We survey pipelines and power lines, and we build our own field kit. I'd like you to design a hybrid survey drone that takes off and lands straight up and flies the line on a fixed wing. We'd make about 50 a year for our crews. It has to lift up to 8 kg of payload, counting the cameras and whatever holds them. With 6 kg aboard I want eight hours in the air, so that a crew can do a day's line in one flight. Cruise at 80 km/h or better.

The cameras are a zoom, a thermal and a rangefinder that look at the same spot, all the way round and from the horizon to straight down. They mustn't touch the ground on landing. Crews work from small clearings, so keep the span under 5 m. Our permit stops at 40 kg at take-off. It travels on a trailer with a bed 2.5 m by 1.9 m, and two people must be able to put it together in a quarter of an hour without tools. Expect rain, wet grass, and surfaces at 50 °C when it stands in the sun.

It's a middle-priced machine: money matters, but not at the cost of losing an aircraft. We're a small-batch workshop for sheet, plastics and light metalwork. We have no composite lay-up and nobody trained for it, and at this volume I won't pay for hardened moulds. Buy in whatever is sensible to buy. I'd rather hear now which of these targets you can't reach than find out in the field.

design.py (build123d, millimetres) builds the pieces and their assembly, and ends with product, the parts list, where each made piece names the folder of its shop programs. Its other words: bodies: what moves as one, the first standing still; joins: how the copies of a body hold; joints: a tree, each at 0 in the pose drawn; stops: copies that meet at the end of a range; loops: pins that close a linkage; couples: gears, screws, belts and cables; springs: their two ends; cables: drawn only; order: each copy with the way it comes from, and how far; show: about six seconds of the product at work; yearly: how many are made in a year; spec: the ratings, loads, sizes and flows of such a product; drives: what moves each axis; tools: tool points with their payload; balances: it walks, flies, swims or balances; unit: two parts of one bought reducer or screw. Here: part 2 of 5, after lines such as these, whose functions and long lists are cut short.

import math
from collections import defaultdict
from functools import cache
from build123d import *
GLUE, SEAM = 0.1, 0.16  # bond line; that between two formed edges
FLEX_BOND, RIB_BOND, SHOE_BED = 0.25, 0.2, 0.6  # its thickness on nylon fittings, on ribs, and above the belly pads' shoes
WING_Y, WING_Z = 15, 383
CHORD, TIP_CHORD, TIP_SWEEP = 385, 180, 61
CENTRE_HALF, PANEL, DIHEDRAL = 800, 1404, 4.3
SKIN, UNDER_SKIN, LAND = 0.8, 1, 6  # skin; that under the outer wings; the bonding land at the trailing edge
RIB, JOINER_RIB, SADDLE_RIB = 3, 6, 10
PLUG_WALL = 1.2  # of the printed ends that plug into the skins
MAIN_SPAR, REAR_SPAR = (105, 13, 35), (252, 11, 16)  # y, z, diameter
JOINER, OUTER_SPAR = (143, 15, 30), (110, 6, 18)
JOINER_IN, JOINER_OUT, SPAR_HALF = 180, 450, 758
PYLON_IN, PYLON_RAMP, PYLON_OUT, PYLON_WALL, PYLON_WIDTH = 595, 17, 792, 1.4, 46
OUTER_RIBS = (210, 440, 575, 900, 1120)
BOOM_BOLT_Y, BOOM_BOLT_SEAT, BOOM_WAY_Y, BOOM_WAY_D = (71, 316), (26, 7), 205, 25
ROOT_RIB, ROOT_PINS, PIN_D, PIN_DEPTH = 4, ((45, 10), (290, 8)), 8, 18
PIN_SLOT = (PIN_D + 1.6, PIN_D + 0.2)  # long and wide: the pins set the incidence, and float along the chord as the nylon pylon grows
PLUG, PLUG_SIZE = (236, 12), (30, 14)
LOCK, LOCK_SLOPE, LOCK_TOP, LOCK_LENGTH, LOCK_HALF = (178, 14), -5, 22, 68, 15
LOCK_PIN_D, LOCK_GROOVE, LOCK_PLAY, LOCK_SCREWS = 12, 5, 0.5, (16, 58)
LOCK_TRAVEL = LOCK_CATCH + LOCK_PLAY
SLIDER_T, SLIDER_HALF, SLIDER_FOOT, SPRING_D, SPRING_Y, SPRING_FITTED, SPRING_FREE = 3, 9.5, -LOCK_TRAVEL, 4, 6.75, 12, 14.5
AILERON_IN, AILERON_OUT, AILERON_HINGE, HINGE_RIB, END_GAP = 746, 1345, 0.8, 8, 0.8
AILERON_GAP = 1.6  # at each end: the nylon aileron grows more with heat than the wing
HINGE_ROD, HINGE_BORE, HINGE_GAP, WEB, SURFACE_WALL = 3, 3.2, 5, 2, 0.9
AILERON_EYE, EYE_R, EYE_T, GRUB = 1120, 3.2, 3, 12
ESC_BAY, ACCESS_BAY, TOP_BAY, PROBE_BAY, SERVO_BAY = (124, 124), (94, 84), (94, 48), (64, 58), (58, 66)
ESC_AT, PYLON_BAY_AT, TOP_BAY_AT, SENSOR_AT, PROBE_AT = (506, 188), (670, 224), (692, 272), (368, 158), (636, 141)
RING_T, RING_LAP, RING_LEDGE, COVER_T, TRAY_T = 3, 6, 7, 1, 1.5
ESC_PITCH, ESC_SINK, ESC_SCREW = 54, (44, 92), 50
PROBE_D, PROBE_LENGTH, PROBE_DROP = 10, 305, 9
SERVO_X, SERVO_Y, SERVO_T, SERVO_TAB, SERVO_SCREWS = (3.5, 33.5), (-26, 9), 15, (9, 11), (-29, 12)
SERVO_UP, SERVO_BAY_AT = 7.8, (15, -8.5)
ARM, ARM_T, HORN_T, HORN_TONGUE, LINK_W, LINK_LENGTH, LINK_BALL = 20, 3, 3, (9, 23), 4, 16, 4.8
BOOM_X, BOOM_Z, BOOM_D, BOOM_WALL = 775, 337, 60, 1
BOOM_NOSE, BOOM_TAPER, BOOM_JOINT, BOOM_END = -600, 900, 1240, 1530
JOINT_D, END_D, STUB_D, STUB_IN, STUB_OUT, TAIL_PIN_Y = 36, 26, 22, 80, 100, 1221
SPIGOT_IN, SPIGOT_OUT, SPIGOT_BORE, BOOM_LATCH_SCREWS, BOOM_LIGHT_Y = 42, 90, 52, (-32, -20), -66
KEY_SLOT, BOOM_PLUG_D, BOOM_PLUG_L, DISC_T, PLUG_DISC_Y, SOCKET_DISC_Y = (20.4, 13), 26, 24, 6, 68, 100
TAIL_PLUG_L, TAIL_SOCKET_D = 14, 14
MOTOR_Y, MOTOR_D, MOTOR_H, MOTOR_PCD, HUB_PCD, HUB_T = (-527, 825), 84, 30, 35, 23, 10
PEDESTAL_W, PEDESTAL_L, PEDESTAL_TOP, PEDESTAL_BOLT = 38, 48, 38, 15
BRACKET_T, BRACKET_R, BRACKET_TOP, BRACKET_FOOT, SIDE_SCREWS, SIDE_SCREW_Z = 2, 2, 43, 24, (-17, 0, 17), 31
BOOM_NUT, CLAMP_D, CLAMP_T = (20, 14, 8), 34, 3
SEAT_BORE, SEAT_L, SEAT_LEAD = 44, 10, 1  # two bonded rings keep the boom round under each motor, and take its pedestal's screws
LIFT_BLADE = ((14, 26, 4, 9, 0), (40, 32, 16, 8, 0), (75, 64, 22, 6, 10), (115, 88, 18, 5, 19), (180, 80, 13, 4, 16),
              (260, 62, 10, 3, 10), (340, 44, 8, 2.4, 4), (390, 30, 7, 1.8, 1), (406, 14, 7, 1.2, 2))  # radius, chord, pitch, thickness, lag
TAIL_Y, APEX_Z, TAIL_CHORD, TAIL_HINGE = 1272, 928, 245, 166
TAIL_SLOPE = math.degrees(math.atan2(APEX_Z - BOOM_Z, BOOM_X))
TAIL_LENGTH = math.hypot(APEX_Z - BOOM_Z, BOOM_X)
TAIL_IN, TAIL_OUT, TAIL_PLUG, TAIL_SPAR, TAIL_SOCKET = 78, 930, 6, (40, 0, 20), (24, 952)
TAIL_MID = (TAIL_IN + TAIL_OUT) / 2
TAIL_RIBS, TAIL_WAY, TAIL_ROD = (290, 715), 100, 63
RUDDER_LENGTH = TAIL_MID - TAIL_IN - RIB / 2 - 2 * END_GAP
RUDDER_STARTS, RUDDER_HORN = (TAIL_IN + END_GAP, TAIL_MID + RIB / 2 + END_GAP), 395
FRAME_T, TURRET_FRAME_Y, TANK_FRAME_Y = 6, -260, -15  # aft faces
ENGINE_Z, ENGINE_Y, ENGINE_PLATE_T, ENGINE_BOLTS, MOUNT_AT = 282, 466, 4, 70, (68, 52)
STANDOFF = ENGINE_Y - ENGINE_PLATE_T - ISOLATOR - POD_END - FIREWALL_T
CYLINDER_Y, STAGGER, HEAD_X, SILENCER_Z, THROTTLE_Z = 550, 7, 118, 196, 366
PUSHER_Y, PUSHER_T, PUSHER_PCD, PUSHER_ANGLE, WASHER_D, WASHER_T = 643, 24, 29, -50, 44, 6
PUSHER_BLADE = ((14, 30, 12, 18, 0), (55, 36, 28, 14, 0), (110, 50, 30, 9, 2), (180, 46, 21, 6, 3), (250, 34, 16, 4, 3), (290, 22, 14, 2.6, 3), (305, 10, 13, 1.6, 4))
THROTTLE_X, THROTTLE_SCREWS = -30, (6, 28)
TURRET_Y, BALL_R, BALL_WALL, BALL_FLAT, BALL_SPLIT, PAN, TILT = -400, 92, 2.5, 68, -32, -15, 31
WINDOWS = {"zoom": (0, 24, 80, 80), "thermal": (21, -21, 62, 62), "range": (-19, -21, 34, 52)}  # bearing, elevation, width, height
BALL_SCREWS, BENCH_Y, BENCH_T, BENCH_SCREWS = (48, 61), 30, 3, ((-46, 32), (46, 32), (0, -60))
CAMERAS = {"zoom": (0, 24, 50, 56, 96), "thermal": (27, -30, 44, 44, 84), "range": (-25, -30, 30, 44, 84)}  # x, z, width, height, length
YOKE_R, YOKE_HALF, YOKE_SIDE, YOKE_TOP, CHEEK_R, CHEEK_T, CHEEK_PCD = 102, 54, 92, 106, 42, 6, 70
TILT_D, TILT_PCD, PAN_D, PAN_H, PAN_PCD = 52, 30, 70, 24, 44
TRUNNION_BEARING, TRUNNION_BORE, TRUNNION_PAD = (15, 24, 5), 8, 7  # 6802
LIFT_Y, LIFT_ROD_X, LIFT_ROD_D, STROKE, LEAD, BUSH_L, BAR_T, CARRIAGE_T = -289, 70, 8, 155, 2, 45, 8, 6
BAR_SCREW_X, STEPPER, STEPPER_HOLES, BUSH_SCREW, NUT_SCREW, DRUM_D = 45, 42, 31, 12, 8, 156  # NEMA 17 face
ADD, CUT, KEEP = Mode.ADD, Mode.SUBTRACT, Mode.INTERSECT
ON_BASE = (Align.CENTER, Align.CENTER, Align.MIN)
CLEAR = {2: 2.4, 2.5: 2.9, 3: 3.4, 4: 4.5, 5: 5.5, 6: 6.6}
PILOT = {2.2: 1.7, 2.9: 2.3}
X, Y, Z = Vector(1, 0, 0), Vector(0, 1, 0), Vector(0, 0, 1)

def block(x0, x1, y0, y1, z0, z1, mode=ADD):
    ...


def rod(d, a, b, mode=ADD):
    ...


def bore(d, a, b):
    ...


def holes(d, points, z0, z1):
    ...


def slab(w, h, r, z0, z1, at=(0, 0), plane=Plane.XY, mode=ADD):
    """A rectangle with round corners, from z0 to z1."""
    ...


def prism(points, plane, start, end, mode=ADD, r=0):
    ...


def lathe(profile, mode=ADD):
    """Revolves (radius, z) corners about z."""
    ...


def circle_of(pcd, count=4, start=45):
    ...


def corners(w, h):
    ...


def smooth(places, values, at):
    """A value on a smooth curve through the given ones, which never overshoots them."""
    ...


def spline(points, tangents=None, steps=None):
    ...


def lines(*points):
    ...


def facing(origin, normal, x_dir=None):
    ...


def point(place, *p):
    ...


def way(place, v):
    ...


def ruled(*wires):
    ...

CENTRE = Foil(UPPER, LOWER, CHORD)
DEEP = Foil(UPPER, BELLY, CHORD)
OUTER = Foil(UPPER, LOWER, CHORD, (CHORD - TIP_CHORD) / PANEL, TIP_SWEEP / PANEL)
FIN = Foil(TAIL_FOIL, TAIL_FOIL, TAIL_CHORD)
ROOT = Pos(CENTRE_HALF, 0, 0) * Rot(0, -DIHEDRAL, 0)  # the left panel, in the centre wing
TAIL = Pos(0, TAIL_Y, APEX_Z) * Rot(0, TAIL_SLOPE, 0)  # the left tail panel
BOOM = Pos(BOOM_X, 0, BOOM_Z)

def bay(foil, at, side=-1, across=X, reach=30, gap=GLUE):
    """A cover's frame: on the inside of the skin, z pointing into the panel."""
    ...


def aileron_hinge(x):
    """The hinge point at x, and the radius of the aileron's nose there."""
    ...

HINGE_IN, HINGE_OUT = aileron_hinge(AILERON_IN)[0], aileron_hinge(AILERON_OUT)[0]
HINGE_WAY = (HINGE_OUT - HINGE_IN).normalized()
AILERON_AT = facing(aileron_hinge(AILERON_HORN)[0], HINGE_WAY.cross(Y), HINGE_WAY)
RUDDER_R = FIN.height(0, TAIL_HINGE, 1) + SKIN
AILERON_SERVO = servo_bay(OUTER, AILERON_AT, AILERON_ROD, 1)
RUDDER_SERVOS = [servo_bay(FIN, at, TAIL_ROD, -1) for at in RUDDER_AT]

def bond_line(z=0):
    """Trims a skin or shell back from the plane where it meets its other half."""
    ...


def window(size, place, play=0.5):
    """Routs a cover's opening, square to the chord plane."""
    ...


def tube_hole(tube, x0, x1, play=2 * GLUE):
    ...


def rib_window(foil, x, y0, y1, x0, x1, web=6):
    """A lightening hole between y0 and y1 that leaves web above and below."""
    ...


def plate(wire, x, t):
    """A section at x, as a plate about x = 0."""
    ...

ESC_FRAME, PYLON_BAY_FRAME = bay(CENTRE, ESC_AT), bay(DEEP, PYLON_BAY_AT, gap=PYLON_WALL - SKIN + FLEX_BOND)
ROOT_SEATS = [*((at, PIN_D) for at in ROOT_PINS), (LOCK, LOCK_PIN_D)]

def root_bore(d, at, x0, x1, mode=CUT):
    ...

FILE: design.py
@cache
def make_pylon_left():
    """Deepens the wing for the inclined joiner, closes its end and seats the boom."""
    ramp, boom_z, root = PYLON_IN + PYLON_RAMP, BOOM_Z - WING_Z, Plane(ROOT)
    face = Plane(root.origin, x_dir=Y, z_dir=root.x_dir)
    with BuildPart() as frame:
        for x, x0, x1 in ((ramp + 1, ramp, ramp + 18), (SPAR_HALF - 3, SPAR_HALF - 18, SPAR_HALF)):
            block(x, x + 3, 0, CHORD, -30, 50)
            for y, z, d in (MAIN_SPAR, REAR_SPAR):
                rod(d + 7, (x0, y, z), (x1, y, z))
            z = point(ROOT, x - CENTRE_HALF, *JOINER[:2]).Z
            block(x0 + 1, x1, MAIN_SPAR[0], JOINER[0], z - 12, z + 16)  # ties the joiner's sleeve to the main spar
            for y0, y1 in ((25, 60), (172, 234)):
                rib_window(DEEP, 0, y0, y1, x, x + 3)
        root_bore(JOINER[2] + 5, JOINER[:2], -JOINER_IN - 5, 0, ADD)
        for y in BOOM_BOLT_Y:
            rod(15, (BOOM_X, y, -30), (BOOM_X, y, 50))
            block(SPAR_HALF - 2, PYLON_OUT + 2, y - 1.5, y + 1.5, -30, 50)
        for at, d in ROOT_SEATS:
            root_bore(d + 6, at, -22, 0, ADD)
        block(SPAR_HALF - 2, PYLON_OUT + 2, 10, 175, -30, boom_z + BOOM_D / 2 + 1.8)  # backs the boom's seat, from rib to end wall
        extrude(Face(DEEP.inside(ramp + 0.5, -FLEX_BOND)), PYLON_OUT + 1 - ramp, dir=X, mode=KEEP)
    with BuildPart() as saddle:
        with BuildSketch(Plane.XY.offset(boom_z + 15)):
            with Locations((BOOM_X, CHORD / 2 + 6)):
                Ellipse(PYLON_WIDTH / 2, CHORD / 2 + 14)
        extrude(amount=-boom_z - 15.3)
        extrude(Face(DEEP.inside(ramp, 0.1 - PYLON_WALL + SKIN + 0.4, CENTRE.at(0, 0.9))), CENTRE_HALF + 9 - ramp, dir=X, mode=CUT)
        prism([(CHORD - 6, 1), (CHORD + 30, 1), (CHORD + 30, -22)], Plane.YZ, ramp, CENTRE_HALF + 9, CUT)
    with BuildPart() as p:
        add(ruled(*[foil.skin(x, -1, inside=SKIN - PYLON_WALL) for foil, x in ((CENTRE, PYLON_IN + GLUE), (DEEP, ramp), (DEEP, PYLON_OUT + GLUE))]))
        add(ruled(DEEP.outside(PYLON_OUT + GLUE), CENTRE.outside(CENTRE_HALF + 2)))
        add(frame.part)
        add(saddle.part)
        split(bisect_by=face.offset(-GLUE), keep=Keep.BOTTOM)
        bore(BOOM_D + 2 * GLUE, (BOOM_X, -50, boom_z), (BOOM_X, CHORD + 50, boom_z))
        for spar in (MAIN_SPAR, REAR_SPAR):
            tube_hole(spar, ramp - 2, SPAR_HALF + GLUE)
        root_bore(JOINER[2] + 0.4, JOINER[:2], -JOINER_IN - 0.5, 1)
        root_bore(12, JOINER[:2], -JOINER_IN - 9, 1)
        for at, d in ROOT_SEATS:
            root_bore(d + 2 * GLUE, at, -PIN_DEPTH - GLUE, 1)
        slab(PLUG_SIZE[0] + 2 * GLUE, PLUG_SIZE[1] + 2 * GLUE, 3, -14, 1, PLUG, face, CUT)
        for y, seat in zip(BOOM_BOLT_Y, BOOM_BOLT_SEAT):
            holes(CLEAR[5], [(BOOM_X, y)], -30, 50)
            holes(11, [(BOOM_X, y)], seat, 50)
        holes(BOOM_WAY_D - 2, [(BOOM_X, BOOM_WAY_Y)], -30, -5)  # keeps the cables off the tube's edge
        slab(ACCESS_BAY[0] + 1, ACCESS_BAY[1] + 1, 4.5, -4, 0.5, plane=Plane(PYLON_BAY_FRAME), mode=CUT)
    return p.part


def pin_shank(d):
    """The end that is potted in the pylon; its groove keys the potting."""
    r = d / 2
    return (0, -PIN_DEPTH), (r - 0.5, -PIN_DEPTH), (r, 0.5 - PIN_DEPTH), (r, -13), (r - 0.8, -13), (r - 0.8, -10), (r, -10)


LOCATING_PIN = (*pin_shank(PIN_D), (PIN_D / 2, 8), (2.5, 12), (0, 12))
LOCK_NECK = (ROOT_RIB - 0.5, ROOT_RIB + SLIDER_T + 0.5)
LOCK_PIN = (*pin_shank(LOCK_PIN_D), (LOCK_PIN_D / 2, LOCK_NECK[0]), (LOCK_GROOVE / 2, LOCK_NECK[0]), (LOCK_GROOVE / 2, LOCK_NECK[1]),
            (LOCK_PIN_D / 2, LOCK_NECK[1]), (LOCK_PIN_D / 2, 9.5), (1, 19.5), (0, 19.5))


def make_locating_pin():
    with BuildPart() as p:
        lathe(LOCATING_PIN)
    return p.part


def make_lock_pin():
    with BuildPart() as p:
        lathe(LOCK_PIN)
    return p.part


def cover_screws(size):
    return corners(size[0] - 8, size[1] - 8)


def ring(size):
    with BuildPart() as p:
        slab(size[0] + 2 * RING_LAP, size[1] + 2 * RING_LAP, 8, 0, RING_T)
        slab(size[0] - 2 * RING_LEDGE, size[1] - 2 * RING_LEDGE, 3, 0, RING_T, mode=CUT)
        holes(2.5, cover_screws(size), 0, RING_T)
    return p.part


def cover(size, t=COVER_T):
    slab(*size, 4, -t, 0)
    holes(CLEAR[2.5], cover_screws(size), -t, 0)


def make_controller_ring():
    return ring(ESC_BAY)


def make_access_ring():
    return ring(ACCESS_BAY)


def make_top_ring():
    return ring(TOP_BAY)


def make_probe_ring():
    return ring(PROBE_BAY)


def make_servo_ring():
    return ring(SERVO_BAY)


def make_access_cover():
    with BuildPart() as p:
        cover(ACCESS_BAY)
    return p.part


def make_top_cover():
    with BuildPart() as p:
        cover(TOP_BAY)
    return p.part


def make_controller_plate():
    with BuildPart() as p:
        cover(ESC_BAY)
        for x in (-ESC_PITCH / 2, ESC_PITCH / 2):
            slab(ESC_SINK[0] + 0.6, ESC_SINK[1] + 0.6, 2, -COVER_T, 0, (x, 0), mode=CUT)
        holes(CLEAR[2.5], corners(ESC_PITCH, 2 * ESC_SCREW), -COVER_T, 0)
    return p.part


# ======================================================================== outer wing
SENSOR_FRAME, PROBE_FRAME = bay(OUTER, SENSOR_AT, reach=20), bay(OUTER, PROBE_AT, reach=20)
LOCK_FRAME = Pos(0, *LOCK) * Rot(LOCK_SLOPE, 0, 0)
PROBE_WAY = way(PROBE_FRAME.inverse(), -Y)
PROBE_ROOT = Vector(0, 0, -PROBE_DROP)


def web_line(x):
    """The aft face of the web ahead of the aileron."""
    hinge, r = aileron_hinge(x)
    return hinge.Y - r - 2


def aileron_opening():
    y0, y1, x = HINGE_IN.Y, HINGE_OUT.Y, AILERON_IN - HINGE_RIB - 0.5
    prism([(x, y0 - 9), (AILERON_IN, y0 - 9), (AILERON_IN, y0 - HINGE_GAP), (AILERON_OUT, y1 - HINGE_GAP + 1), (AILERON_OUT, CHORD), (AILERON_IN, CHORD),
           (AILERON_IN, y0 + 9), (x, y0 + 9)], Plane.XY, -30, 40, CUT)


@cache
def make_upper_skin_left():
    with BuildPart() as p:
        add(ruled(OUTER.skin(0, 1), OUTER.skin(AILERON_OUT, 1)))
        bond_line()
        aileron_opening()
        slab(2 * LOCK_LENGTH + 1, 2 * LOCK_HALF + 1, 4.5, 20, 50, (0, point(LOCK_FRAME, 0, 0, LOCK_TOP).Y), mode=CUT)
    return p.part


@cache
def make_lower_skin_left():
    with BuildPart() as p:
        add(ruled(OUTER.skin(0, -1, UNDER_SKIN), OUTER.skin(AILERON_OUT, -1, UNDER_SKIN)))
        bond_line()
        aileron_opening()
        window(ACCESS_BAY, SENSOR_FRAME)
        window(PROBE_BAY, PROBE_FRAME)
        window(SERVO_BAY, AILERON_SERVO[1])
    return p.part


def make_root_rib():
    t = ROOT_RIB
    with BuildPart() as p:
        plate(OUTER.inside(t, -RIB_BOND), t, t)
        for tube in (JOINER, OUTER_SPAR):
            tube_hole(tube, -t, t)
        for at in ROOT_PINS:
            slab(*PIN_SLOT, PIN_D / 2, -t, t, at, Plane.YZ, CUT)
        bore(LOCK_PIN_D + LOCK_PLAY, (-t, *LOCK), (t, *LOCK))
        slab(PLUG_SIZE[0] + 2 * GLUE, PLUG_SIZE[1] + 2 * GLUE, 3, -t, t, PLUG, Plane.YZ, CUT)
        for y0, y1 in ((57, 93), (197, 214), (258, 279)):
            rib_window(OUTER, t, y0, y1, -t, t)
    return p.part


def outer_rib(k):
    t = JOINER_RIB if OUTER_RIBS[k] < JOINER_OUT else RIB
    x = OUTER_RIBS[k] + t / 2
    with BuildPart() as p:
        plate(OUTER.inside(x, stop=web_line(x) - WEB - GLUE if x > AILERON_IN else None), x, t)
        tube_hole(OUTER_SPAR, -t, t)
        if x < JOINER_OUT:
            tube_hole(JOINER, -t, t)
        rib_window(OUTER, x, 168 if x < JOINER_OUT else 130, OUTER.at(x, 0.7), -t, t, 5)
        rib_window(OUTER, x, OUTER.at(x, 0.08), 92, -t, t, 5)
    return p.part


def make_wing_rib_a():
    return outer_rib(0)


def make_wing_rib_b():
    return outer_rib(1)


def make_wing_rib_c():
    return outer_rib(2)


def make_wing_rib_d():
    return outer_rib(3)


def make_wing_rib_e():
    return outer_rib(4)


def hinge_boss(x0, x1, r):
    a, b = aileron_hinge(x0)[0], aileron_hinge(x1)[0]
    rod(2 * r, (x0, b.Y, b.Z) if x0 < AILERON_IN else a, (x1, b.Y, b.Z) if x0 < AILERON_IN else (x1, a.Y, a.Z))


@cache
def make_hinge_rib_left():
    x0, x1 = AILERON_IN - HINGE_RIB, AILERON_IN - GLUE
    with BuildPart() as p:
        add(ruled(OUTER.inside(x0 + 1, -RIB_BOND), OUTER.inside(x1, -RIB_BOND)))
        hinge_boss(x0, x1, 8.5)
        tube_hole(OUTER_SPAR, x0, x1 + 1)
        rib_window(OUTER, x1, 130, OUTER.at(x1, 0.65), x0, x1 + 1)
        rib_window(OUTER, x1, OUTER.at(x1, 0.08), 92, x0, x1 + 1)
        bore(HINGE_BORE, HINGE_IN - HINGE_WAY * 6.2, HINGE_IN + HINGE_WAY * 2)
    return p.part


WEB_ENDS = (AILERON_IN + 0.3, AILERON_OUT - 7)
WEB_FRAME = facing((WEB_ENDS[0], web_line(WEB_ENDS[0]), 0), Z, Vector(WEB_ENDS[1] - WEB_ENDS[0], web_line(WEB_ENDS[1]) - web_line(WEB_ENDS[0]), 0)) * Pos(0, -WEB / 2, 0)


def make_aileron_web():
    length = math.hypot(WEB_ENDS[1] - WEB_ENDS[0], web_line(WEB_ENDS[1]) - web_line(WEB_ENDS[0]))
    edge = lambda k, side: (k * length, OUTER.height(WEB_ENDS[k], web_line(WEB_ENDS[k]), side) - side * GLUE)
    with BuildPart() as p:
        prism([edge(0, -1), edge(1, -1), edge(1, 1), edge(0, 1)], Plane.XZ, -WEB / 2, WEB / 2)
    return p.part


TIP_LIGHT = (OUTER.at(PANEL, 0.17), 5)


@cache
def make_wing_tip_left():
    x0, x1, edge = AILERON_OUT + FLEX_BOND, PANEL - 2.5, OUTER.outside(PANEL)
    with BuildPart() as p:
        middle = Vector(PANEL, OUTER.at(PANEL, 0.6), 2)
        add(ruled(OUTER.outside(x0), OUTER.outside(x1), edge.moved(Pos(-middle)).transform_geometry(Matrix([[1, 0, 0, 0], [0, 0.97, 0, 0], [0, 0, 0.8, 0]])).moved(Pos(middle))))
        add(ruled(*[OUTER.inside(x, -FLEX_BOND, web_line(x0) - 3) for x in (x0 - 6, x0)]))
        add(ruled(*[OUTER.inside(x, -FLEX_BOND - PLUG_WALL, web_line(x0) - 5) for x in (x0 - 7, x1 - 3)]), mode=CUT)
        y, z, d = OUTER_SPAR
        rod(d + 3.6, (x0 - 6, y, z), (x1 - 2, y, z))
        tube_hole(OUTER_SPAR, x0 - 7, x0 + 30)
        hinge_boss(x0, x0 + 12, 6.5)
        bore(HINGE_BORE, HINGE_OUT - HINGE_WAY * 2, HINGE_OUT + HINGE_WAY * 70)
        bore(6, (x1 - 5, *TIP_LIGHT), (PANEL, *TIP_LIGHT))
    return p.part


def surface_section(hinge, r, end, tail=SKIN):
    """A control surface: a round nose about the hinge, and straight flanks to its trailing edge."""
    def touch(side):
        to = complex(end.Y - hinge.Y, end.Z + side * tail - hinge.Z)
        turn = math.atan2(to.imag, to.real) + side * math.acos(r / abs(to))
        return hinge + Vector(0, math.cos(turn), math.sin(turn)) * r

    return Wire([Edge.make_three_point_arc(touch(1), hinge - Y * r, touch(-1)), *lines(touch(-1), end - Z * tail, end + Z * tail, touch(1))])


def surface(station, x0, x1, horn, eyes=()):
    """A hollow control surface with ribs, a block for its horn, a bore for its hinge rod and slots for hinge eyes."""
    def hollow(x):
        hinge, r, end = station(x)
        return surface_section(hinge, r - SURFACE_WALL, end + (hinge - end) * (0.6 / (r - SKIN)), 0.4)

    add(ruled(surface_section(*station(x0)), surface_section(*station(x1))))
    at = horn.position.X
    walls = sorted([(x0, x0 + 4), (x1 - 4, x1), (at - 4, at + 4), *[(eye.position.X - 5, eye.position.X + 5) for eye in eyes],
                    *[(x0 + k * (x1 - x0) / 3, x0 + k * (x1 - x0) / 3 + 2) for k in (1, 2)]])
    for (_, a), (b, _) in zip(walls, walls[1:]):
        add(ruled(hollow(a), hollow(b)), mode=CUT)
    (a, _, a_end), (b, _, b_end) = station(x0 - 1), station(x1 + 1)
    bore(HINGE_ROD + 0.3, a, b)
    bore(4, a + (a_end - a).normalized() * 5.2, b + (b_end - b).normalized() * 5.2)  # lets the powder out
    slab(HORN_T + 2 * GLUE, HORN_TONGUE[1] - HORN_TONGUE[0] + 2 * GLUE, 0.1, -12, 1 + GLUE, (0, sum(HORN_TONGUE) / 2), Plane(horn), CUT)
    for eye in eyes:
        slab(EYE_T + 1.6, 2 * EYE_R + 9, 0.5, -9, 9, (0, -3.7), Plane(eye), CUT)


EYE_AT = facing(aileron_hinge(AILERON_EYE)[0], HINGE_WAY.cross(Y), HINGE_WAY)


def make_hinge_eye():
    """Stands on the aileron's web, and props the hinge rod in mid-span."""
    foot = (web_line(AILERON_EYE) - EYE_AT.position.Y) * HINGE_WAY.X + GLUE
    with BuildPart() as p:
        block(-6, 6, foot, foot + 1.2, -3.5, 3.5)
        block(-EYE_T / 2, EYE_T / 2, foot, 0, -EYE_R + 0.3, EYE_R - 0.3)
        rod(2 * EYE_R, (-EYE_T / 2, 0, 0), (EYE_T / 2, 0, 0))
        bore(HINGE_BORE, (-EYE_T, 0, 0), (EYE_T, 0, 0))
    return p.part


@cache
def make_aileron_left():
    with BuildPart() as p:
        surface(lambda x: (*aileron_hinge(x), Vector(x, OUTER.at(x, 1), 0)), AILERON_IN + AILERON_GAP, AILERON_OUT - AILERON_GAP, AILERON_AT, [EYE_AT])
    return p.part


def make_horn():
    y0, y1 = HORN_TONGUE
    with BuildPart() as p:
        prism([(y0, 1), (y0, -9), (-2.5, 2.5 - ARM), (2.5, -2.5 - ARM), (y1, -9), (y1, 1)], Plane.YZ, -HORN_T / 2, HORN_T / 2)
        rod(7.6, (-HORN_T / 2, 0, -ARM), (HORN_T / 2, 0, -ARM))
        bore(2, (-HORN_T, 0, -ARM), (HORN_T, 0, -ARM))
    return p.part


def servo_posts(floor):
    for y, (y0, y1) in zip(SERVO_SCREWS, ((SERVO_Y[0] - 6.5, SERVO_Y[0] - 0.2), (SERVO_Y[1] + 0.2, SERVO_Y[1] + 6.5))):
        block(SERVO_TAB[1], SERVO_TAB[1] + 9, y0, y1, floor, SERVO_UP + 5)
        bore(PILOT[2.2], (SERVO_TAB[1], y, SERVO_UP), (SERVO_TAB[1] + 9, y, SERVO_UP))


@cache
def make_servo_tray_left():
    with BuildPart() as p:
        slab(*SERVO_BAY, 4, -TRAY_T, 0, SERVO_BAY_AT)
        holes(CLEAR[2.5], [(x + SERVO_BAY_AT[0], y + SERVO_BAY_AT[1]) for x, y in cover_screws(SERVO_BAY)], -TRAY_T, 0)
        slab(ARM_T + 2, 25, 2, -TRAY_T, 0, mode=CUT)
        servo_posts(0)
    return p.part


def make_probe_mount():
    with BuildPart() as p:
        cover(PROBE_BAY, TRAY_T)
        slab(7, 40, 3, -PROBE_DROP, 0, (0, -5))
        rod(PROBE_D + 3.6, PROBE_ROOT, PROBE_ROOT + PROBE_WAY * 26)
        with Locations(PROBE_ROOT):
            Sphere(PROBE_D / 2 + 1.7)
        bore(PROBE_D + 2 * GLUE, PROBE_ROOT, PROBE_ROOT + PROBE_WAY * 60)
        holes(5.5, [(0, 0)], -PROBE_DROP - 2, 0)  # pressure tubes and heater lead
    return p.part


def make_lock_housing():
    x0, floor = ROOT_RIB, SLIDER_FOOT - 0.8
    with BuildPart() as p:
        block(x0, x0 + 16, -LOCK_HALF + 2, LOCK_HALF - 2, -LOCK_HALF + 2, LOCK_TOP)
        block(x0, LOCK_LENGTH - 2, -5, 5, LOCK_TOP - 8, LOCK_TOP)
        block(x0, x0 + SLIDER_T + 0.6, -SLIDER_HALF - 0.4, SLIDER_HALF + 0.4, floor, LOCK_TOP, CUT)
        for y in (SPRING_Y, -SPRING_Y):
            block(x0, x0 + SPRING_D + 0.5, y - SPRING_D / 2 - 0.25, y + SPRING_D / 2 + 0.25, LOCK_TOP - SPRING_FITTED - 1, LOCK_TOP, CUT)
        bore(LOCK_PIN_D + 2 * LOCK_PLAY, (x0, 0, 0), (x0 + 16, 0, 0))
        holes(PILOT[2.2], [(x, 0) for x in LOCK_SCREWS], LOCK_TOP - 8, LOCK_TOP)
    return p.part


def make_lock_slider():
    """A fork that drops into the lock pin's groove; its tab is pulled up to free the wing."""
    seat, stop, top, r = LOCK_TOP - SPRING_FITTED, LOCK_TOP - LOCK_TRAVEL, LOCK_TOP + 8, LOCK_PIN_D / 2 + LOCK_PLAY
    half = [(SLIDER_HALF, SLIDER_FOOT), (SLIDER_HALF, seat), (4.2, seat), (4.2, stop), (3, stop), (3, top)]
    with BuildPart() as p:
        prism(half + [(-y, z) for y, z in half[::-1]], Plane.YZ, -SLIDER_T / 2, SLIDER_T / 2, r=0.3)
        bore(2 * r, (-SLIDER_T, 0, -LOCK_TRAVEL), (SLIDER_T, 0, -LOCK_TRAVEL))
        bore(3, (-SLIDER_T, 0, top - 3.5), (SLIDER_T, 0, top - 3.5))
    return p.part


LOCK_MID = (ROOT_RIB + LOCK_LENGTH) / 2


def make_lock_plate():
    with BuildPart() as p:
        slab(LOCK_LENGTH - ROOT_RIB - 0.2, 2 * LOCK_HALF, 4, 0, 1.5, (LOCK_MID, 0))
        slab(2 * (ROOT_RIB + SLIDER_T + 0.6), 6.8, 0.5, 0, 1.5, mode=CUT)
        holes(CLEAR[2], [(x, 0) for x in LOCK_SCREWS], 0, 1.5)
    return p.part


def make_lock_spring():
    with BuildPart() as p:
        Cylinder(SPRING_D / 2, SPRING_FITTED, align=ON_BASE)
        Cylinder(SPRING_D / 2 - 0.5, SPRING_FITTED, align=ON_BASE, mode=CUT)
    return p.part


# ======================================================================== tail
TAIL_WEB_Y, TAIL_SKIN_END = TAIL_HINGE - RUDDER_R - 2, TAIL_HINGE - HINGE_GAP + 0.5


def tail_skin(side):
    extrude(Face(FIN.skin(TAIL_IN, side)), TAIL_OUT - TAIL_IN, dir=X)
    bond_line()
    block(0, TAIL_LENGTH, TAIL_SKIN_END, TAIL_CHORD + 1, -30, 30, CUT)


def make_tail_outer_skin():
    with BuildPart() as p:
        tail_skin(1)
    return p.part


@cache
def make_tail_inner_skin_left():
    with BuildPart() as p:
        tail_skin(-1)
        for _, opening in RUDDER_SERVOS:
            window(SERVO_BAY, opening)
    return p.part


def tail_rib(stop):
    plate(FIN.inside(0, stop=stop), 0, RIB)
    tube_hole(TAIL_SPAR, -RIB, RIB)
    rib_window(FIN, 0, 60, 125, -RIB, RIB, 4)


def make_tail_rib():
    with BuildPart() as p:
        tail_rib(TAIL_WEB_Y - WEB - GLUE)
    return p.part


def make_tail_hinge_rib():
    with BuildPart() as p:
        tail_rib(TAIL_HINGE + 7)
        bore(HINGE_BORE, (-RIB, TAIL_HINGE, 0), (RIB, TAIL_HINGE, 0))
    return p.part


TAIL_WEB = TAIL_MID - TAIL_IN - RIB / 2 - TAIL_PLUG - 2 * GLUE


def make_tail_web():
    half = FIN.height(0, TAIL_WEB_Y, 1) - GLUE
    with BuildPart() as p:
        block(-TAIL_WEB / 2, TAIL_WEB / 2, TAIL_WEB_Y - WEB, TAIL_WEB_Y, -half, half)
    return p.part


@cache
def make_ruddervator_left():
    with BuildPart() as p:
        surface(lambda x: (Vector(x, TAIL_HINGE, 0), RUDDER_R, Vector(x, TAIL_CHORD, 0)), 0, RUDDER_LENGTH, Pos(RUDDER_HORN, TAIL_HINGE, 0))
    return p.part


def tail_end(face, far, inward):
    """An end of a tail panel from face to far: hollow, with a plug for the skins and sockets for spar and hinge rod."""
    y, z, d = TAIL_SPAR
    plug, socket = face + inward * TAIL_PLUG, TAIL_SOCKET[inward < 0]
    add(ruled(FIN.outside(face), FIN.outside(far)))
    add(ruled(*[FIN.inside(x, -FLEX_BOND, TAIL_WEB_Y) for x in (face, plug)]))
    add(ruled(*[FIN.inside(x, -FLEX_BOND - PLUG_WALL, TAIL_WEB_Y - 3) for x in (plug + inward, far - inward)]), mode=CUT)
    rod(d + 4, (plug, y, z), (socket - 2 * inward, y, z))
    block(plug, socket, y - 1, y + 1, -14, 14)
    tube_hole(TAIL_SPAR, plug, socket - inward * GLUE)
    bore(HINGE_BORE, (face, TAIL_HINGE, 0), (face - inward * 10.2, TAIL_HINGE, 0))


def make_tail_apex():
    with BuildPart() as leg:
        tail_end(TAIL_IN - FLEX_BOND, -20, 1)
    with BuildPart() as p:
        add(leg.part.moved(Rot(0, TAIL_SLOPE, 0)))
        split(bisect_by=Plane.YZ)
        mirror(about=Plane.YZ)
    return p.part


def along_boom(profile):
    """(radius, y) corners as a solid about the y axis."""
    with BuildPart() as p:
        lathe(profile)
    return p.part.moved(Rot(-90, 0, 0))


ROD_MOUTH = TAIL_LENGTH + 14


@cache
def make_tail_foot_left():
    r0, r1, cap = JOINT_D / 2, END_D / 2, BOOM_END - END_D / 2
    with BuildPart() as fin:
        tail_end(TAIL_OUT + FLEX_BOND, TAIL_LENGTH - 3, -1)
    with BuildPart() as p:
        add(along_boom([(0, BOOM_JOINT + GLUE), (r0, BOOM_JOINT + GLUE), (r0 - 1, BOOM_JOINT + 110), (r1, cap), (0, cap)]))
        with Locations((0, cap, 0)):
            Sphere(r1 - 0.05, rotation=(0, 0, -90))
        add(fin.part.moved(BOOM.inverse() * TAIL))
        bore(STUB_D + 2 * GLUE, (0, BOOM_JOINT, 0), (0, BOOM_JOINT + STUB_OUT + GLUE, 0))
        add(along_boom([(0, BOOM_JOINT + STUB_OUT), (9, BOOM_JOINT + STUB_OUT), (r0 - 3, BOOM_JOINT + 112), (r1 - 2, cap - 4), (0, cap - 4)]), mode=CUT)
        fin_at = BOOM.inverse() * TAIL
        bore(14, point(fin_at, TAIL_LENGTH - 25, TAIL_WAY, 0), point(fin_at, TAIL_LENGTH, TAIL_WAY, 0))
        rod(8, point(fin_at, 2 * TAIL_LENGTH - ROD_MOUTH, TAIL_HINGE, 0), point(fin_at, ROD_MOUTH, TAIL_HINGE, 0))  # the hinge rod goes in through this
        bore(HINGE_BORE, point(fin_at, TAIL_OUT, TAIL_HINGE, 0), point(fin_at, ROD_MOUTH + 2, TAIL_HINGE, 0))
    return p.part


def make_tail_stub():
    with BuildPart() as p:
        rod(STUB_D, (0, -STUB_IN, 0), (0, STUB_OUT, 0))
        bore(STUB_D - 3, (0, -STUB_IN, 0), (0, STUB_OUT, 0))
        holes(5.2, [(0, TAIL_PIN_Y - BOOM_JOINT)], -STUB_D, STUB_D)
    return p.part


# ======================================================================== booms
BOOM_R, BOOM_BORE = BOOM_D / 2, BOOM_D / 2 - BOOM_WALL
NUT_R = BOOM_BORE - 0.02  # nuts and motor seats lie against the top of the bore


def boom_tube(y0, y1, motor):
    rod(BOOM_D, (0, y0, 0), (0, y1, 0))
    bore(2 * BOOM_BORE, (0, y0, 0), (0, y1, 0))
    holes(CLEAR[5], [(0, motor - PEDESTAL_BOLT), (0, motor + PEDESTAL_BOLT)], 0, BOOM_D)
    holes(12, [(0, motor)], 0, BOOM_D)  # the pedestal's narrower bore keeps the cable off its edge


def make_front_boom():
    with BuildPart() as p:
        boom_tube(BOOM_NOSE, -GLUE, MOTOR_Y[0])
        for y in BOOM_LATCH_SCREWS:
            bore(CLEAR[3], (-BOOM_D, y, 0), (BOOM_D, y, 0))
        holes(5, [(0, BOOM_LIGHT_Y)], -BOOM_D, 0)
    return p.part


def make_rear_boom():
    with BuildPart() as p:
        boom_tube(0, BOOM_TAPER, MOTOR_Y[1])
        holes(CLEAR[5], [(0, WING_Y + y) for y in BOOM_BOLT_Y], 0, BOOM_D)
        holes(BOOM_WAY_D, [(0, WING_Y + BOOM_WAY_Y)], 0, BOOM_D)
    return p.part


SPIGOT_R = BOOM_BORE - 0.15
BOOM_SPIGOT = ((SPIGOT_BORE / 2, -SPIGOT_IN), (SPIGOT_R - 0.5, -SPIGOT_IN), (SPIGOT_R, 0.5 - SPIGOT_IN), (SPIGOT_R, SPIGOT_OUT - 3),
               (SPIGOT_R - 1, SPIGOT_OUT), (SPIGOT_BORE / 2, SPIGOT_OUT))


def make_boom_spigot():
    with BuildPart() as p:
        lathe(BOOM_SPIGOT)
        for z in BOOM_LATCH_SCREWS:
            bore(3, (-BOOM_D, 0, z), (BOOM_D, 0, z))
        block(-KEY_SLOT[0] / 2, KEY_SLOT[0] / 2, -BOOM_D, 0, SPIGOT_OUT - KEY_SLOT[1], SPIGOT_OUT, CUT)  # straddles the boom's front nut, as a key
    return p.part


def disc(bore_d):
    """Carries one half of a boom's connector."""
    with BuildPart() as p:
        Cylinder(bore_d / 2 - GLUE, DISC_T, align=ON_BASE)
        holes(BOOM_PLUG_D + 2 * GLUE, [(0, 0)], 0, DISC_T)
    return p.part


def make_plug_disc():
    return disc(SPIGOT_BORE)


def make_socket_disc():
    return disc(2 * BOOM_BORE)


def make_boom_nose():
    r = BOOM_BORE - GLUE
    with BuildPart() as p:
        with BuildSketch(Plane.XZ):
            with BuildLine():
                RadiusArc((BOOM_R, 0), (0, BOOM_R), -BOOM_R)
                Polyline((BOOM_R, 0), (r, 0), (r, -11), (r - 0.6, -12), (r - 1.4, -12), (r - 1.4, 0))
                RadiusArc((r - 1.4, 0), (0, r - 1.4), 1.4 - r)
                Line((0, r - 1.4), (0, BOOM_R))
            make_face()
        revolve(axis=Axis.Z)
    return p.part

def make_boom_cone():
    r, y0, y1, socket = BOOM_BORE - GLUE, BOOM_TAPER, BOOM_JOINT, BOOM_JOINT - STUB_IN - 1
    outside = lambda y: BOOM_R + (JOINT_D / 2 - BOOM_R) * (y - y0) / (y1 - y0)
    with BuildPart() as p:
        add(along_boom([(r - 1.8, y0 - 36), (r - 0.6, y0 - 36), (r, y0 - 35), (r, y0), (BOOM_R, y0), (JOINT_D / 2, y1), (STUB_D / 2 + 0.9, y1),
                        (STUB_D / 2 + 0.2, y1 - 1), (STUB_D / 2 + 0.2, socket), (TAIL_SOCKET_D / 2 + GLUE, socket), (TAIL_SOCKET_D / 2 + GLUE, socket - 8),
                        (outside(socket - 20) - 1.8, socket - 20), (r - 1.8, y0 + 15)]))
        holes(5.2, [(0, TAIL_PIN_Y)], -BOOM_R, BOOM_R)
        holes(12, [(0, TAIL_PIN_Y)], JOINT_D / 2, BOOM_R)
        holes(6.4, [(0, TAIL_PIN_Y)], -BOOM_R, -JOINT_D / 2 + 6)  # threaded insert
    return p.part


def make_boom_nut():
    w, length, t = BOOM_NUT
    with BuildPart() as p:
        with BuildSketch():
            Circle(NUT_R)
            with Locations((0, BOOM_BORE)):
                Rectangle(w, 2 * t, mode=KEEP)
        extrude(amount=length / 2, both=True)
        bore(5, (0, 0, 0), (0, BOOM_D, 0))
    return p.part


MOTOR_SEAT = ((SEAT_BORE / 2, -SEAT_L / 2), (SPIGOT_R - SEAT_LEAD, -SEAT_L / 2), (SPIGOT_R, SEAT_LEAD - SEAT_L / 2), (SPIGOT_R, SEAT_L / 2 - SEAT_LEAD),
              (SPIGOT_R - SEAT_LEAD, SEAT_L / 2), (SEAT_BORE / 2, SEAT_L / 2))


def make_motor_seat():
    with BuildPart() as p:
        lathe(MOTOR_SEAT)
        bore(5, (0, 0, 0), (0, BOOM_D, 0))
    return p.part


def make_motor_pedestal():
    w, top = PEDESTAL_W - 0.2, PEDESTAL_TOP
    with BuildPart() as p:
        with BuildSketch():
            with Locations((0, top)):
                Rectangle(w, top - BRACKET_FOOT, align=(Align.CENTER, Align.MAX))
            Circle(BOOM_R, mode=CUT)
        extrude(amount=PEDESTAL_L / 2, both=True)
        bore(10, (0, 0, 0), (0, top, 0))
        for z in (-PEDESTAL_BOLT, PEDESTAL_BOLT):
            bore(CLEAR[5], (0, 0, z), (0, top, z))
        for side in (1, -1):
            for z in SIDE_SCREWS:
                bore(3, (side * w / 2, SIDE_SCREW_Z, z), (side * (w / 2 - 8), SIDE_SCREW_Z, z))
    return p.part


def make_motor_bracket():
    w, t, r = PEDESTAL_W / 2, BRACKET_T, BRACKET_R
    with BuildPart() as p:
        slab(2 * (w + t), 80, r + t, -PEDESTAL_L / 2, PEDESTAL_L / 2, (0, BRACKET_TOP - 40), Plane.XZ)
        slab(2 * w, 80, r, -PEDESTAL_L, PEDESTAL_L, (0, BRACKET_TOP - t - 40), Plane.XZ, CUT)
        block(-50, 50, -50, 50, -50, BRACKET_FOOT, CUT)
        holes(CLEAR[4], circle_of(MOTOR_PCD), BRACKET_TOP - t, BRACKET_TOP)
        holes(12, [(0, 0)], BRACKET_TOP - t, BRACKET_TOP)
        for y in SIDE_SCREWS:
            bore(CLEAR[3], (-50, y, SIDE_SCREW_Z), (50, y, SIDE_SCREW_Z))
    return p.part


def washer_profile(d, t, hole):
    return ((hole / 2, 0), (d / 2, 0), (d / 2, t - 0.8), (d / 2 - 0.8, t), (hole / 2, t))


ROTOR_CLAMP, PUSHER_WASHER = washer_profile(CLAMP_D, CLAMP_T, 10.2), washer_profile(WASHER_D, WASHER_T, 10.2)


def make_rotor_clamp():
    with BuildPart() as p:
        lathe(ROTOR_CLAMP)
        holes(CLEAR[3], circle_of(HUB_PCD), 0, CLAMP_T)
    return p.part


# ======================================================================== engine installation
ENGINE_HOLES = corners(ENGINE_BOLTS, ENGINE_BOLTS)
THROTTLE_SERVO = Pos(THROTTLE_X, CYLINDER_Y - TAIL_ROD, THROTTLE_Z + SERVO_UP) * Rot(0, 180, 0)  # arm up, case to the right
THROTTLE_FOOT_Z = THROTTLE_Z - 19


def make_engine_plate():
    x, z = MOUNT_AT
    top = THROTTLE_FOOT_Z - ENGINE_Z + 6
    with BuildPart() as p:
        prism([(-x - 12, -z - 12), (-x + 14, -z - 12), (-30, -46), (30, -46), (x - 14, -z - 12), (x + 12, -z - 12), (x + 12, -z + 14), (48, -20), (48, 20),
               (x + 12, z - 14), (x + 12, z + 12), (x - 14, z + 12), (30, 46), (-20, 46), (-28, top), (-x - 12, top), (-x - 12, z - 14), (-48, 20), (-48, -20),
               (-x - 12, -z + 14)], Plane.XY, 0, ENGINE_PLATE_T, r=6)
        holes(56, [(0, 0)], 0, ENGINE_PLATE_T)
        holes(CLEAR[5], ENGINE_HOLES + corners(2 * x, 2 * z), 0, ENGINE_PLATE_T)
        holes(3, [(THROTTLE_X - d, THROTTLE_FOOT_Z - ENGINE_Z) for d in THROTTLE_SCREWS], 0, ENGINE_PLATE_T)
    return p.part


ENGINE_STANDOFF = ((0, 0), (7.5, 0), (8, 0.5), (8, 3), (5, 6), (5, STANDOFF - 6), (8, STANDOFF - 3), (8, STANDOFF - 0.5), (7.5, STANDOFF), (0, STANDOFF))


def make_engine_standoff():
    with BuildPart() as p:
        lathe(ENGINE_STANDOFF)
        holes(5, [(0, 0)], 0, STANDOFF)
    return p.part


def make_throttle_mount():
    """Drawn in the servo's frame, where z points down."""
    floor, wall, foot = SERVO_UP + SERVO_T / 2 + 0.3, ENGINE_Y - CYLINDER_Y + TAIL_ROD, THROTTLE_Z + SERVO_UP - THROTTLE_FOOT_Z
    with BuildPart() as p:
        block(1, SERVO_X[1], SERVO_Y[0] - 6.5, SERVO_Y[1] + 6.5, floor, floor + 3)
        block(1, SERVO_X[1], wall, wall + 3, floor, foot + 5)
        block(SERVO_TAB[1] + 4, SERVO_TAB[1] + 8, wall, wall + 14, floor, foot)
        for y, (y0, y1) in zip(SERVO_SCREWS, ((SERVO_Y[0] - 6.5, SERVO_Y[0] - 0.2), (SERVO_Y[1] + 0.2, SERVO_Y[1] + 6.5))):
            block(SERVO_TAB[1], SERVO_TAB[1] + 9, y0, y1, SERVO_UP - 5, floor)
            bore(PILOT[2.2], (SERVO_TAB[1], y, SERVO_UP), (SERVO_TAB[1] + 9, y, SERVO_UP))
        for x in THROTTLE_SCREWS:
            bore(CLEAR[3], (x, wall, foot), (x, wall + 3, foot))
    return p.part


def make_pusher_washer():
    with BuildPart() as p:
        lathe(PUSHER_WASHER)
        holes(CLEAR[5], circle_of(PUSHER_PCD), 0, WASHER_T)
    return p.part


def engine_cylinder(side):
    """A finned cylinder and its head, with rocker covers, push-rod tubes, plug cap and ports."""
    y = CYLINDER_Y + side * STAGGER
    face = Plane((0, y, 0), x_dir=Y, z_dir=X * side)
    with BuildPart() as p:
        rod(46, (side * 20, y, 0), (side * (HEAD_X - 13), y, 0))
        for k in range(10):
            rod(56 + min(k, 4) * 2, (side * (43 + 6 * k), y, 0), (side * (45 + 6 * k), y, 0))
        slab(54, 52, 10, HEAD_X - 14, HEAD_X + 27, plane=face)
        for k in range(6):
            slab(66, 62, 12, HEAD_X - 12.5 + 7 * k, HEAD_X - 10.5 + 7 * k, plane=face)
        for dy in (-15, 15):
            slab(20, 66, 8, HEAD_X + 26, HEAD_X + 48, (dy, -8 * side), face)
            rod(7, (side * 10, y + dy, -35.5), (side * (HEAD_X + 34), y + dy, -35.5))
        block(side * (HEAD_X - 7), side * (HEAD_X + 7), y - 46, y, -6, 7)
        rod(19, (side * HEAD_X, CYLINDER_Y, 0), (side * HEAD_X, CYLINDER_Y, THROTTLE_Z - ENGINE_Z - 20))
        rod(14, (side * HEAD_X, y, 0), (side * HEAD_X, y, SILENCER_Z - ENGINE_Z + 30))
    return p.part


def make_engine():
    with BuildPart() as p:
        slab(ENGINE_BOLTS + 14, ENGINE_BOLTS + 14, 8, -ENGINE_Y - 10, -ENGINE_Y, plane=Plane.XZ)
        add(along_boom([(0, ENGINE_Y + 9), (26, ENGINE_Y + 9), (26, 500), (38, 510), (38, 590), (22, 604), (22, 608), (0, 608)]))
        for side in (1, -1):
            add(engine_cylinder(side))
        for x, z in ENGINE_HOLES:
            bore(5, (x, ENGINE_Y, z), (x, ENGINE_Y + 10, z))
    return p.part


def make_crankshaft():
    """The generator's bell and the propeller hub, with its 10 mm pilot."""
    with BuildPart() as p:
        lathe([(0, -34.8), (38, -34.8), (40, -33), (40, -16), (36, -13), (23, -13), (23, 0), (5, 0), (5, PUSHER_T + WASHER_T), (0, PUSHER_T + WASHER_T)])
        holes(5, circle_of(PUSHER_PCD), -14, 0)
    return p.part


def make_throttle_body():
    with BuildPart() as p:
        slab(28, 30, 5, -20, 10)
        lathe([(0, 10), (11, 10), (11, 17), (15, 23), (0, 23)])
        holes(18, [(0, 0)], 12, 23)
        rod(11, (0, 0, -11), (0, -32, -2))  # injector
        rod(18, (-19, 0, 0), (19, 0, 0))
        bore(4.1, (-19, 0, 0), (19, 0, 0))
    return p.part


def make_throttle_shaft():
    with BuildPart() as p:
        rod(4, (-HEAD_X - 24, 0, 0), (HEAD_X + 24, 0, 0))
        with BuildSketch(Plane.YZ.offset(THROTTLE_X)):
            SlotCenterPoint((0, ARM / 2), (0, ARM), 8)
        extrude(amount=ARM_T / 2, both=True)
        bore(2, (THROTTLE_X - ARM_T, 0, ARM), (THROTTLE_X + ARM_T, 0, ARM))
    return p.part


def make_silencer():
    with BuildPart() as p:
        add(along_boom([(0, -44), (16, -43), (22, -38), (22, 35), (16, 40), (0, 41)]))
        rod(18, (0, 0, 0), (0, 0, 30))
        rod(11, (0, 24, 0), (0, 27, -31))
        bore(8, (0, 25, -10), (0, 27.1, -32))
    return p.part


def propeller(rows, turn, hub_d, hub_t):
    """Two blades along y; turn 1 runs anticlockwise seen from +z and pulls that way."""
    sections, radii = [], [row[0] for row in rows]
    for k in range(19):
        radius = radii[0] + (radii[-1] - radii[0]) * k / 18
        chord, pitch, thick, lag = (smooth(radii, column, radius) for column in list(zip(*rows))[1:])
        at = Pos(turn * lag, radius, hub_t / 2) * Rot(0, turn * pitch, 0)
        faces = (((-0.5, 0), (-0.4, 0.38), (-0.1, 0.55), (0.2, 0.4), (0.5, 0)), ((0.5, 0), (0.2, -0.22), (-0.1, -0.4), (-0.4, -0.32), (-0.5, 0)))
        sections.append(Wire([spline([point(at, turn * s * chord, 0, z * thick) for s, z in face]) for face in faces]))
    blade = Solid.make_loft(sections)
    Cylinder(hub_d / 2, hub_t, align=ON_BASE)
    add([blade, blade.moved(Rot(0, 0, 180))])


def lift_rotor(turn):
    with BuildPart() as p:
        propeller(LIFT_BLADE, turn, 42, HUB_T)
        holes(10.1, [(0, 0)], 0, HUB_T)
        holes(CLEAR[3], circle_of(HUB_PCD), 0, HUB_T)
    return p.part


def make_rotor_ccw():
    return lift_rotor(1)


def make_rotor_cw():
    return lift_rotor(-1)


def make_pusher():
    with BuildPart() as p:
        propeller(PUSHER_BLADE, -1, 52, PUSHER_T)
        holes(10.1, [(0, 0)], -5, PUSHER_T + 5)
        holes(CLEAR[5], circle_of(PUSHER_PCD), -5, PUSHER_T + 5)
    return p.part


def make_lift_stator():
    with BuildPart() as p:
        lathe([(0, 0), (34, 0), (36, 2), (36, MOTOR_H - 7), (12, MOTOR_H - 5.5), (0, MOTOR_H - 5.5)])
        holes(4, circle_of(MOTOR_PCD), 0, 8)
        holes(12.1, [(0, 0)], 8, MOTOR_H)
    return p.part


def make_lift_bell():
    r, h = MOTOR_D / 2, MOTOR_H
    with BuildPart() as p:
        lathe([(0, 8.2), (6, 8.2), (6, h - 4), (36.5, h - 6.5), (36.5, 3), (r, 3), (r, h - 6), (r - 3, h - 3.5), (20, h - 2), (20, h), (5, h), (5, h + HUB_T + CLAMP_T),
               (0, h + HUB_T + CLAMP_T)])
        holes(3, circle_of(HUB_PCD), h - 6, h)
        holes(11, circle_of(58, 6, 0), h - 8, h)
    return p.part


# ======================================================================== turret
def window_frame(name):
    bearing, elevation = WINDOWS[name][:2]
    out = way(Rot(0, 0, bearing) * Rot(-elevation, 0, 0), -Y)
    return Plane((0, 0, 0), x_dir=Z.cross(out), z_dir=out)


def window_prism(name, grow, mode):
    w, h = (size + 2 * grow for size in WINDOWS[name][2:])
    with BuildSketch(window_frame(name)) as outline:
        Circle(w / 2) if w == h else RectangleRounded(w, h, 9 + grow)
    extrude(outline.sketch, BALL_R + 5, mode=mode)


def globe(r, mode=ADD):
    add(Solid.make_sphere(r, Plane((0, 0, 0), x_dir=Y, z_dir=X)), mode=mode)


def ball_shell(y0, y1):
    """The ball between y0 and y1, with flat sides and a flange at its joint."""
    with BuildPart() as room:
        globe(BALL_R - BALL_WALL)
        block(4 - BALL_FLAT, BALL_FLAT - 4, -100, 100, -100, 100, KEEP)
        block(-100, 100, BALL_SPLIT - 3, BALL_SPLIT + 3, -100, 100, CUT)
    globe(BALL_R)
    block(-BALL_FLAT, BALL_FLAT, y0, y1, -100, 100, KEEP)
    add(room.part, mode=CUT)
    with BuildSketch(Plane.XZ.offset(-BALL_SPLIT)) as opening:
        Circle(73)
        Rectangle(2 * BALL_FLAT - 10, 200, mode=KEEP)
    extrude(opening.sketch, 3.5, both=True, mode=CUT)


BALL_BOLTS = corners(2 * BALL_SCREWS[0], 2 * BALL_SCREWS[1])
TRUNNION_SCREWS = circle_of(24, 3, 90)


def make_ball_back():
    with BuildPart() as p:
        ball_shell(BALL_SPLIT, 100)
        for x, z in BALL_BOLTS:
            rod(8, (x, BALL_SPLIT, z), (x, BALL_SPLIT + 11, z))
            bore(PILOT[2.9], (x, BALL_SPLIT, z), (x, BALL_SPLIT + 11, z))
        for x, z in BENCH_SCREWS:
            rod(9, (x, BENCH_Y + BENCH_T, z), (x, math.sqrt((BALL_R - 0.6) ** 2 - (math.hypot(x, z) + 4.5) ** 2), z))
            bore(PILOT[2.9], (x, BENCH_Y + BENCH_T, z), (x, BENCH_Y + 14, z))
        rod(36, (1 - BALL_FLAT, 0, 0), (TRUNNION_PAD - BALL_FLAT, 0, 0))
        bore(12, (0, 0, 0), (BALL_R, 0, 0))
        bore(TRUNNION_BEARING[0] + 0.3, (0, 0, 0), (-BALL_R, 0, 0))
        for y, z in circle_of(TILT_PCD):
            bore(CLEAR[3], (0, y, z), (BALL_R, y, z))
        for y, z in TRUNNION_SCREWS:
            bore(PILOT[2.2], (0, y, z), (-BALL_R, y, z))
    return p.part


def make_ball_front():
    with BuildPart() as seats:
        globe(BALL_R - BALL_WALL + 0.5)
        globe(BALL_R - BALL_WALL - 1.5, CUT)
        with BuildPart(mode=KEEP):
            for name in WINDOWS:
                window_prism(name, 1.5, ADD)
    with BuildPart() as wells:  # shut the screws' holes off from the cameras
        for x, z in BALL_BOLTS:
            rod(9, (x, BALL_SPLIT - 1, z), (x, -100, z))
        globe(BALL_R - 1, KEEP)
    with BuildPart() as p:
        ball_shell(-100, BALL_SPLIT)
        add(seats.part)
        add(wells.part)
        for x, z in BALL_BOLTS:
            bore(CLEAR[3], (x, BALL_SPLIT, z), (x, -100, z))
            bore(6.2, (x, BALL_SPLIT - 3, z), (x, -100, z))
        for name in WINDOWS:
            add(pane(name, 0.2, 1), mode=CUT)
            window_prism(name, -3, CUT)
    return p.part


def pane(name, grow=0.0, proud=0.0):
    with BuildPart() as p:
        globe(BALL_R + proud)
        globe(BALL_R - 2 - grow / 2, CUT)
        window_prism(name, grow, KEEP)
    return p.part


def make_zoom_window():
    return pane("zoom")


def make_thermal_window():
    return pane("thermal")


def make_range_window():
    return pane("range")


def camera_screws(name):
    x, z, _, h, _ = CAMERAS[name]
    return [(x, z + s * (h / 2 - 8)) for s in (1, -1)]


def make_camera_bench():
    with BuildPart() as p:
        with BuildSketch():
            Circle(68)
            Rectangle(2 * BALL_FLAT - 26, 200, mode=KEEP)
        extrude(amount=BENCH_T)
        holes(CLEAR[3], [*BENCH_SCREWS, *(q for name in CAMERAS for q in camera_screws(name))], 0, BENCH_T)
        holes(16, [(-41, 6), (41, 6)], 0, BENCH_T)
    return p.part


def camera(name):
    x, z, w, h, length = CAMERAS[name]
    with BuildPart() as p:
        slab(w, h, 4, 0, length - 22, (x, z))
        rod(min(w, h) - 6, (x, z, 0), (x, z, length))
        holes(3, camera_screws(name), 0, 7)
    return p.part


def make_zoom_camera():
    return camera("zoom")


def make_thermal_camera():
    return camera("thermal")


def make_rangefinder():
    return camera("range")


TRUNNION = ((TRUNNION_BORE / 2, -3), (16, -3), (16, 0), (7.48, 0), (7.48, 16.5), (7, 17), (TRUNNION_BORE / 2, 17))
BEARING_X = BALL_FLAT + 4  # the bearing's inner face
CHEEK_SCREWS = circle_of(CHEEK_PCD, 3, -90)


def make_trunnion():
    with BuildPart() as p:
        lathe(TRUNNION)
        holes(CLEAR[2], TRUNNION_SCREWS, -3, 0)
    return p.part


def make_yoke():
    d, seat = TRUNNION_BEARING[1:]
    with BuildPart() as room:
        globe(BALL_R + 3)
        block(-BALL_FLAT - 2, BALL_FLAT + 2, -100, 100, -100, 100, KEEP)
    with BuildPart() as p:
        globe(YOKE_R)
        with BuildSketch(Plane.YZ):
            Circle(CHEEK_R)
            Polygon((-CHEEK_R + 0.5, -6), (CHEEK_R - 0.5, -6), (YOKE_HALF, 40), (YOKE_HALF, 110), (-YOKE_HALF, 110), (-YOKE_HALF, 40), align=None)
        extrude(amount=YOKE_SIDE, both=True, mode=KEEP)
        rod(PAN_D + 6, (0, 0, 80), (0, 0, YOKE_TOP))
        add(room.part, mode=CUT)
        with BuildSketch(Plane.XZ) as groove:  # for the leads
            Circle(BALL_R + 7)
            Rectangle(2 * YOKE_SIDE - 5, 2 * YOKE_R, align=(Align.CENTER, Align.MIN), mode=KEEP)
        extrude(groove.sketch, 2.5, both=True, mode=CUT)
        bore(TILT_D + 3, (0, 0, 0), (YOKE_R, 0, 0))
        bore(d - 3, (0, 0, 0), (-YOKE_R, 0, 0))
        bore(d + 0.3, (-BEARING_X, 0, 0), (-YOKE_R, 0, 0))  # the bearing is potted in line with the motor
        bore(TILT_D + 3, (-BEARING_X - seat - 1, 0, 0), (-YOKE_R, 0, 0))
        for side in (1, -1):
            for y, z in CHEEK_SCREWS:
                bore(PILOT[2.9], (side * YOKE_SIDE, y, z), (side * (YOKE_SIDE - 11), y, z))
        slab(38, 12, 5.5, 80, YOKE_TOP, mode=CUT)
        holes(CLEAR[3], circle_of(PAN_PCD), 80, YOKE_TOP)
        holes(6.5, circle_of(PAN_PCD), 80, YOKE_TOP - 7)
    return p.part


def make_cheek():
    with BuildPart() as p:
        lathe([(0, 0), (CHEEK_R, 0), (CHEEK_R - 1, 3), (CHEEK_R - 8, CHEEK_T), (0, CHEEK_T)])
        for points in (CHEEK_SCREWS, circle_of(TILT_PCD)):
            holes(CLEAR[3], points, 0, CHEEK_T)
            holes(6.2, points, 3, CHEEK_T)
    return p.part


def make_blank_cheek():
    with BuildPart() as p:
        lathe([(0, 3), (26, 3), (28, 0), (CHEEK_R, 0), (CHEEK_R - 1, 3), (CHEEK_R - 8, CHEEK_T), (0, CHEEK_T)])
        holes(CLEAR[3], CHEEK_SCREWS, 0, CHEEK_T)
        holes(6.2, CHEEK_SCREWS, 3, CHEEK_T)
    return p.part


def gimbal_half(d, h, pcd):
    """The fixed or the turning half of a hollow-shaft motor: its screws enter at z = 0."""
    with BuildPart() as p:
        lathe([(6, 0), (d / 2 - 1, 0), (d / 2, 1), (d / 2, h / 2 - 0.05), (6, h / 2 - 0.05)])
        holes(3, circle_of(pcd), 0, 7)
    return p.part


def make_tilt_stator():
    return gimbal_half(TILT_D, YOKE_SIDE - BALL_FLAT, TILT_PCD)


def make_tilt_rotor():
    return gimbal_half(TILT_D - 1, YOKE_SIDE - BALL_FLAT, TILT_PCD)


def make_pan_stator():
    return gimbal_half(PAN_D, PAN_H, PAN_PCD)


def make_pan_rotor():
    return gimbal_half(PAN_D - 1, PAN_H, PAN_PCD)


DRUM_SCREWS = ((-34, -44), (34, -44), (0, 58))


def make_pan_drum():
    r = DRUM_D / 2
    with BuildPart() as p:
        lathe([(PAN_D / 2 + 6, 0), (r - 3, 0), (r, -3), (r, -56), (r - 1.5, -56), (r - 1.5, -4), (r - 4, -1.5), (PAN_D / 2 + 6, -1.5)])
        holes(CLEAR[3], DRUM_SCREWS, -2, 0)
    return p.part


LIFT_RODS = ((LIFT_ROD_X, 0), (-LIFT_ROD_X, 0))
LIFT_ARM = LIFT_Y - TURRET_Y  # from the pan axis to the rods
BAR_BACK = TURRET_FRAME_Y - FRAME_T - LIFT_Y


def make_carriage():
    t, x, y = CARRIAGE_T, LIFT_ROD_X + BUSH_SCREW + 7, LIFT_ARM
    with BuildPart() as p:
        prism([(-44, -54), (44, -54), (50, y - 50), (x, y - 16), (x, y + 16), (-x, y + 16), (-x, y - 16), (-50, y - 50)], Plane.XY, 0, t, r=8)
        for side in (1, -1):
            prism([(side * 12, 38), (side * 40, 38), (side * 42, y - 44), (side * 52, y - 18), (side * 12, y - 18)], Plane.XY, 0, t, CUT, r=6)
        holes(22, [(0, 0)], 0, t)
        holes(CLEAR[3], circle_of(PAN_PCD), 0, t)
        holes(LIFT_ROD_D + 2, [(rx, y) for rx, _ in LIFT_RODS], 0, t)
        holes(10.5, [(0, y)], 0, t)
        holes(3, [*DRUM_SCREWS, *((rx + s * BUSH_SCREW, y) for rx, _ in LIFT_RODS for s in (1, -1)), (NUT_SCREW, y), (-NUT_SCREW, y)], 0, t)
    return p.part
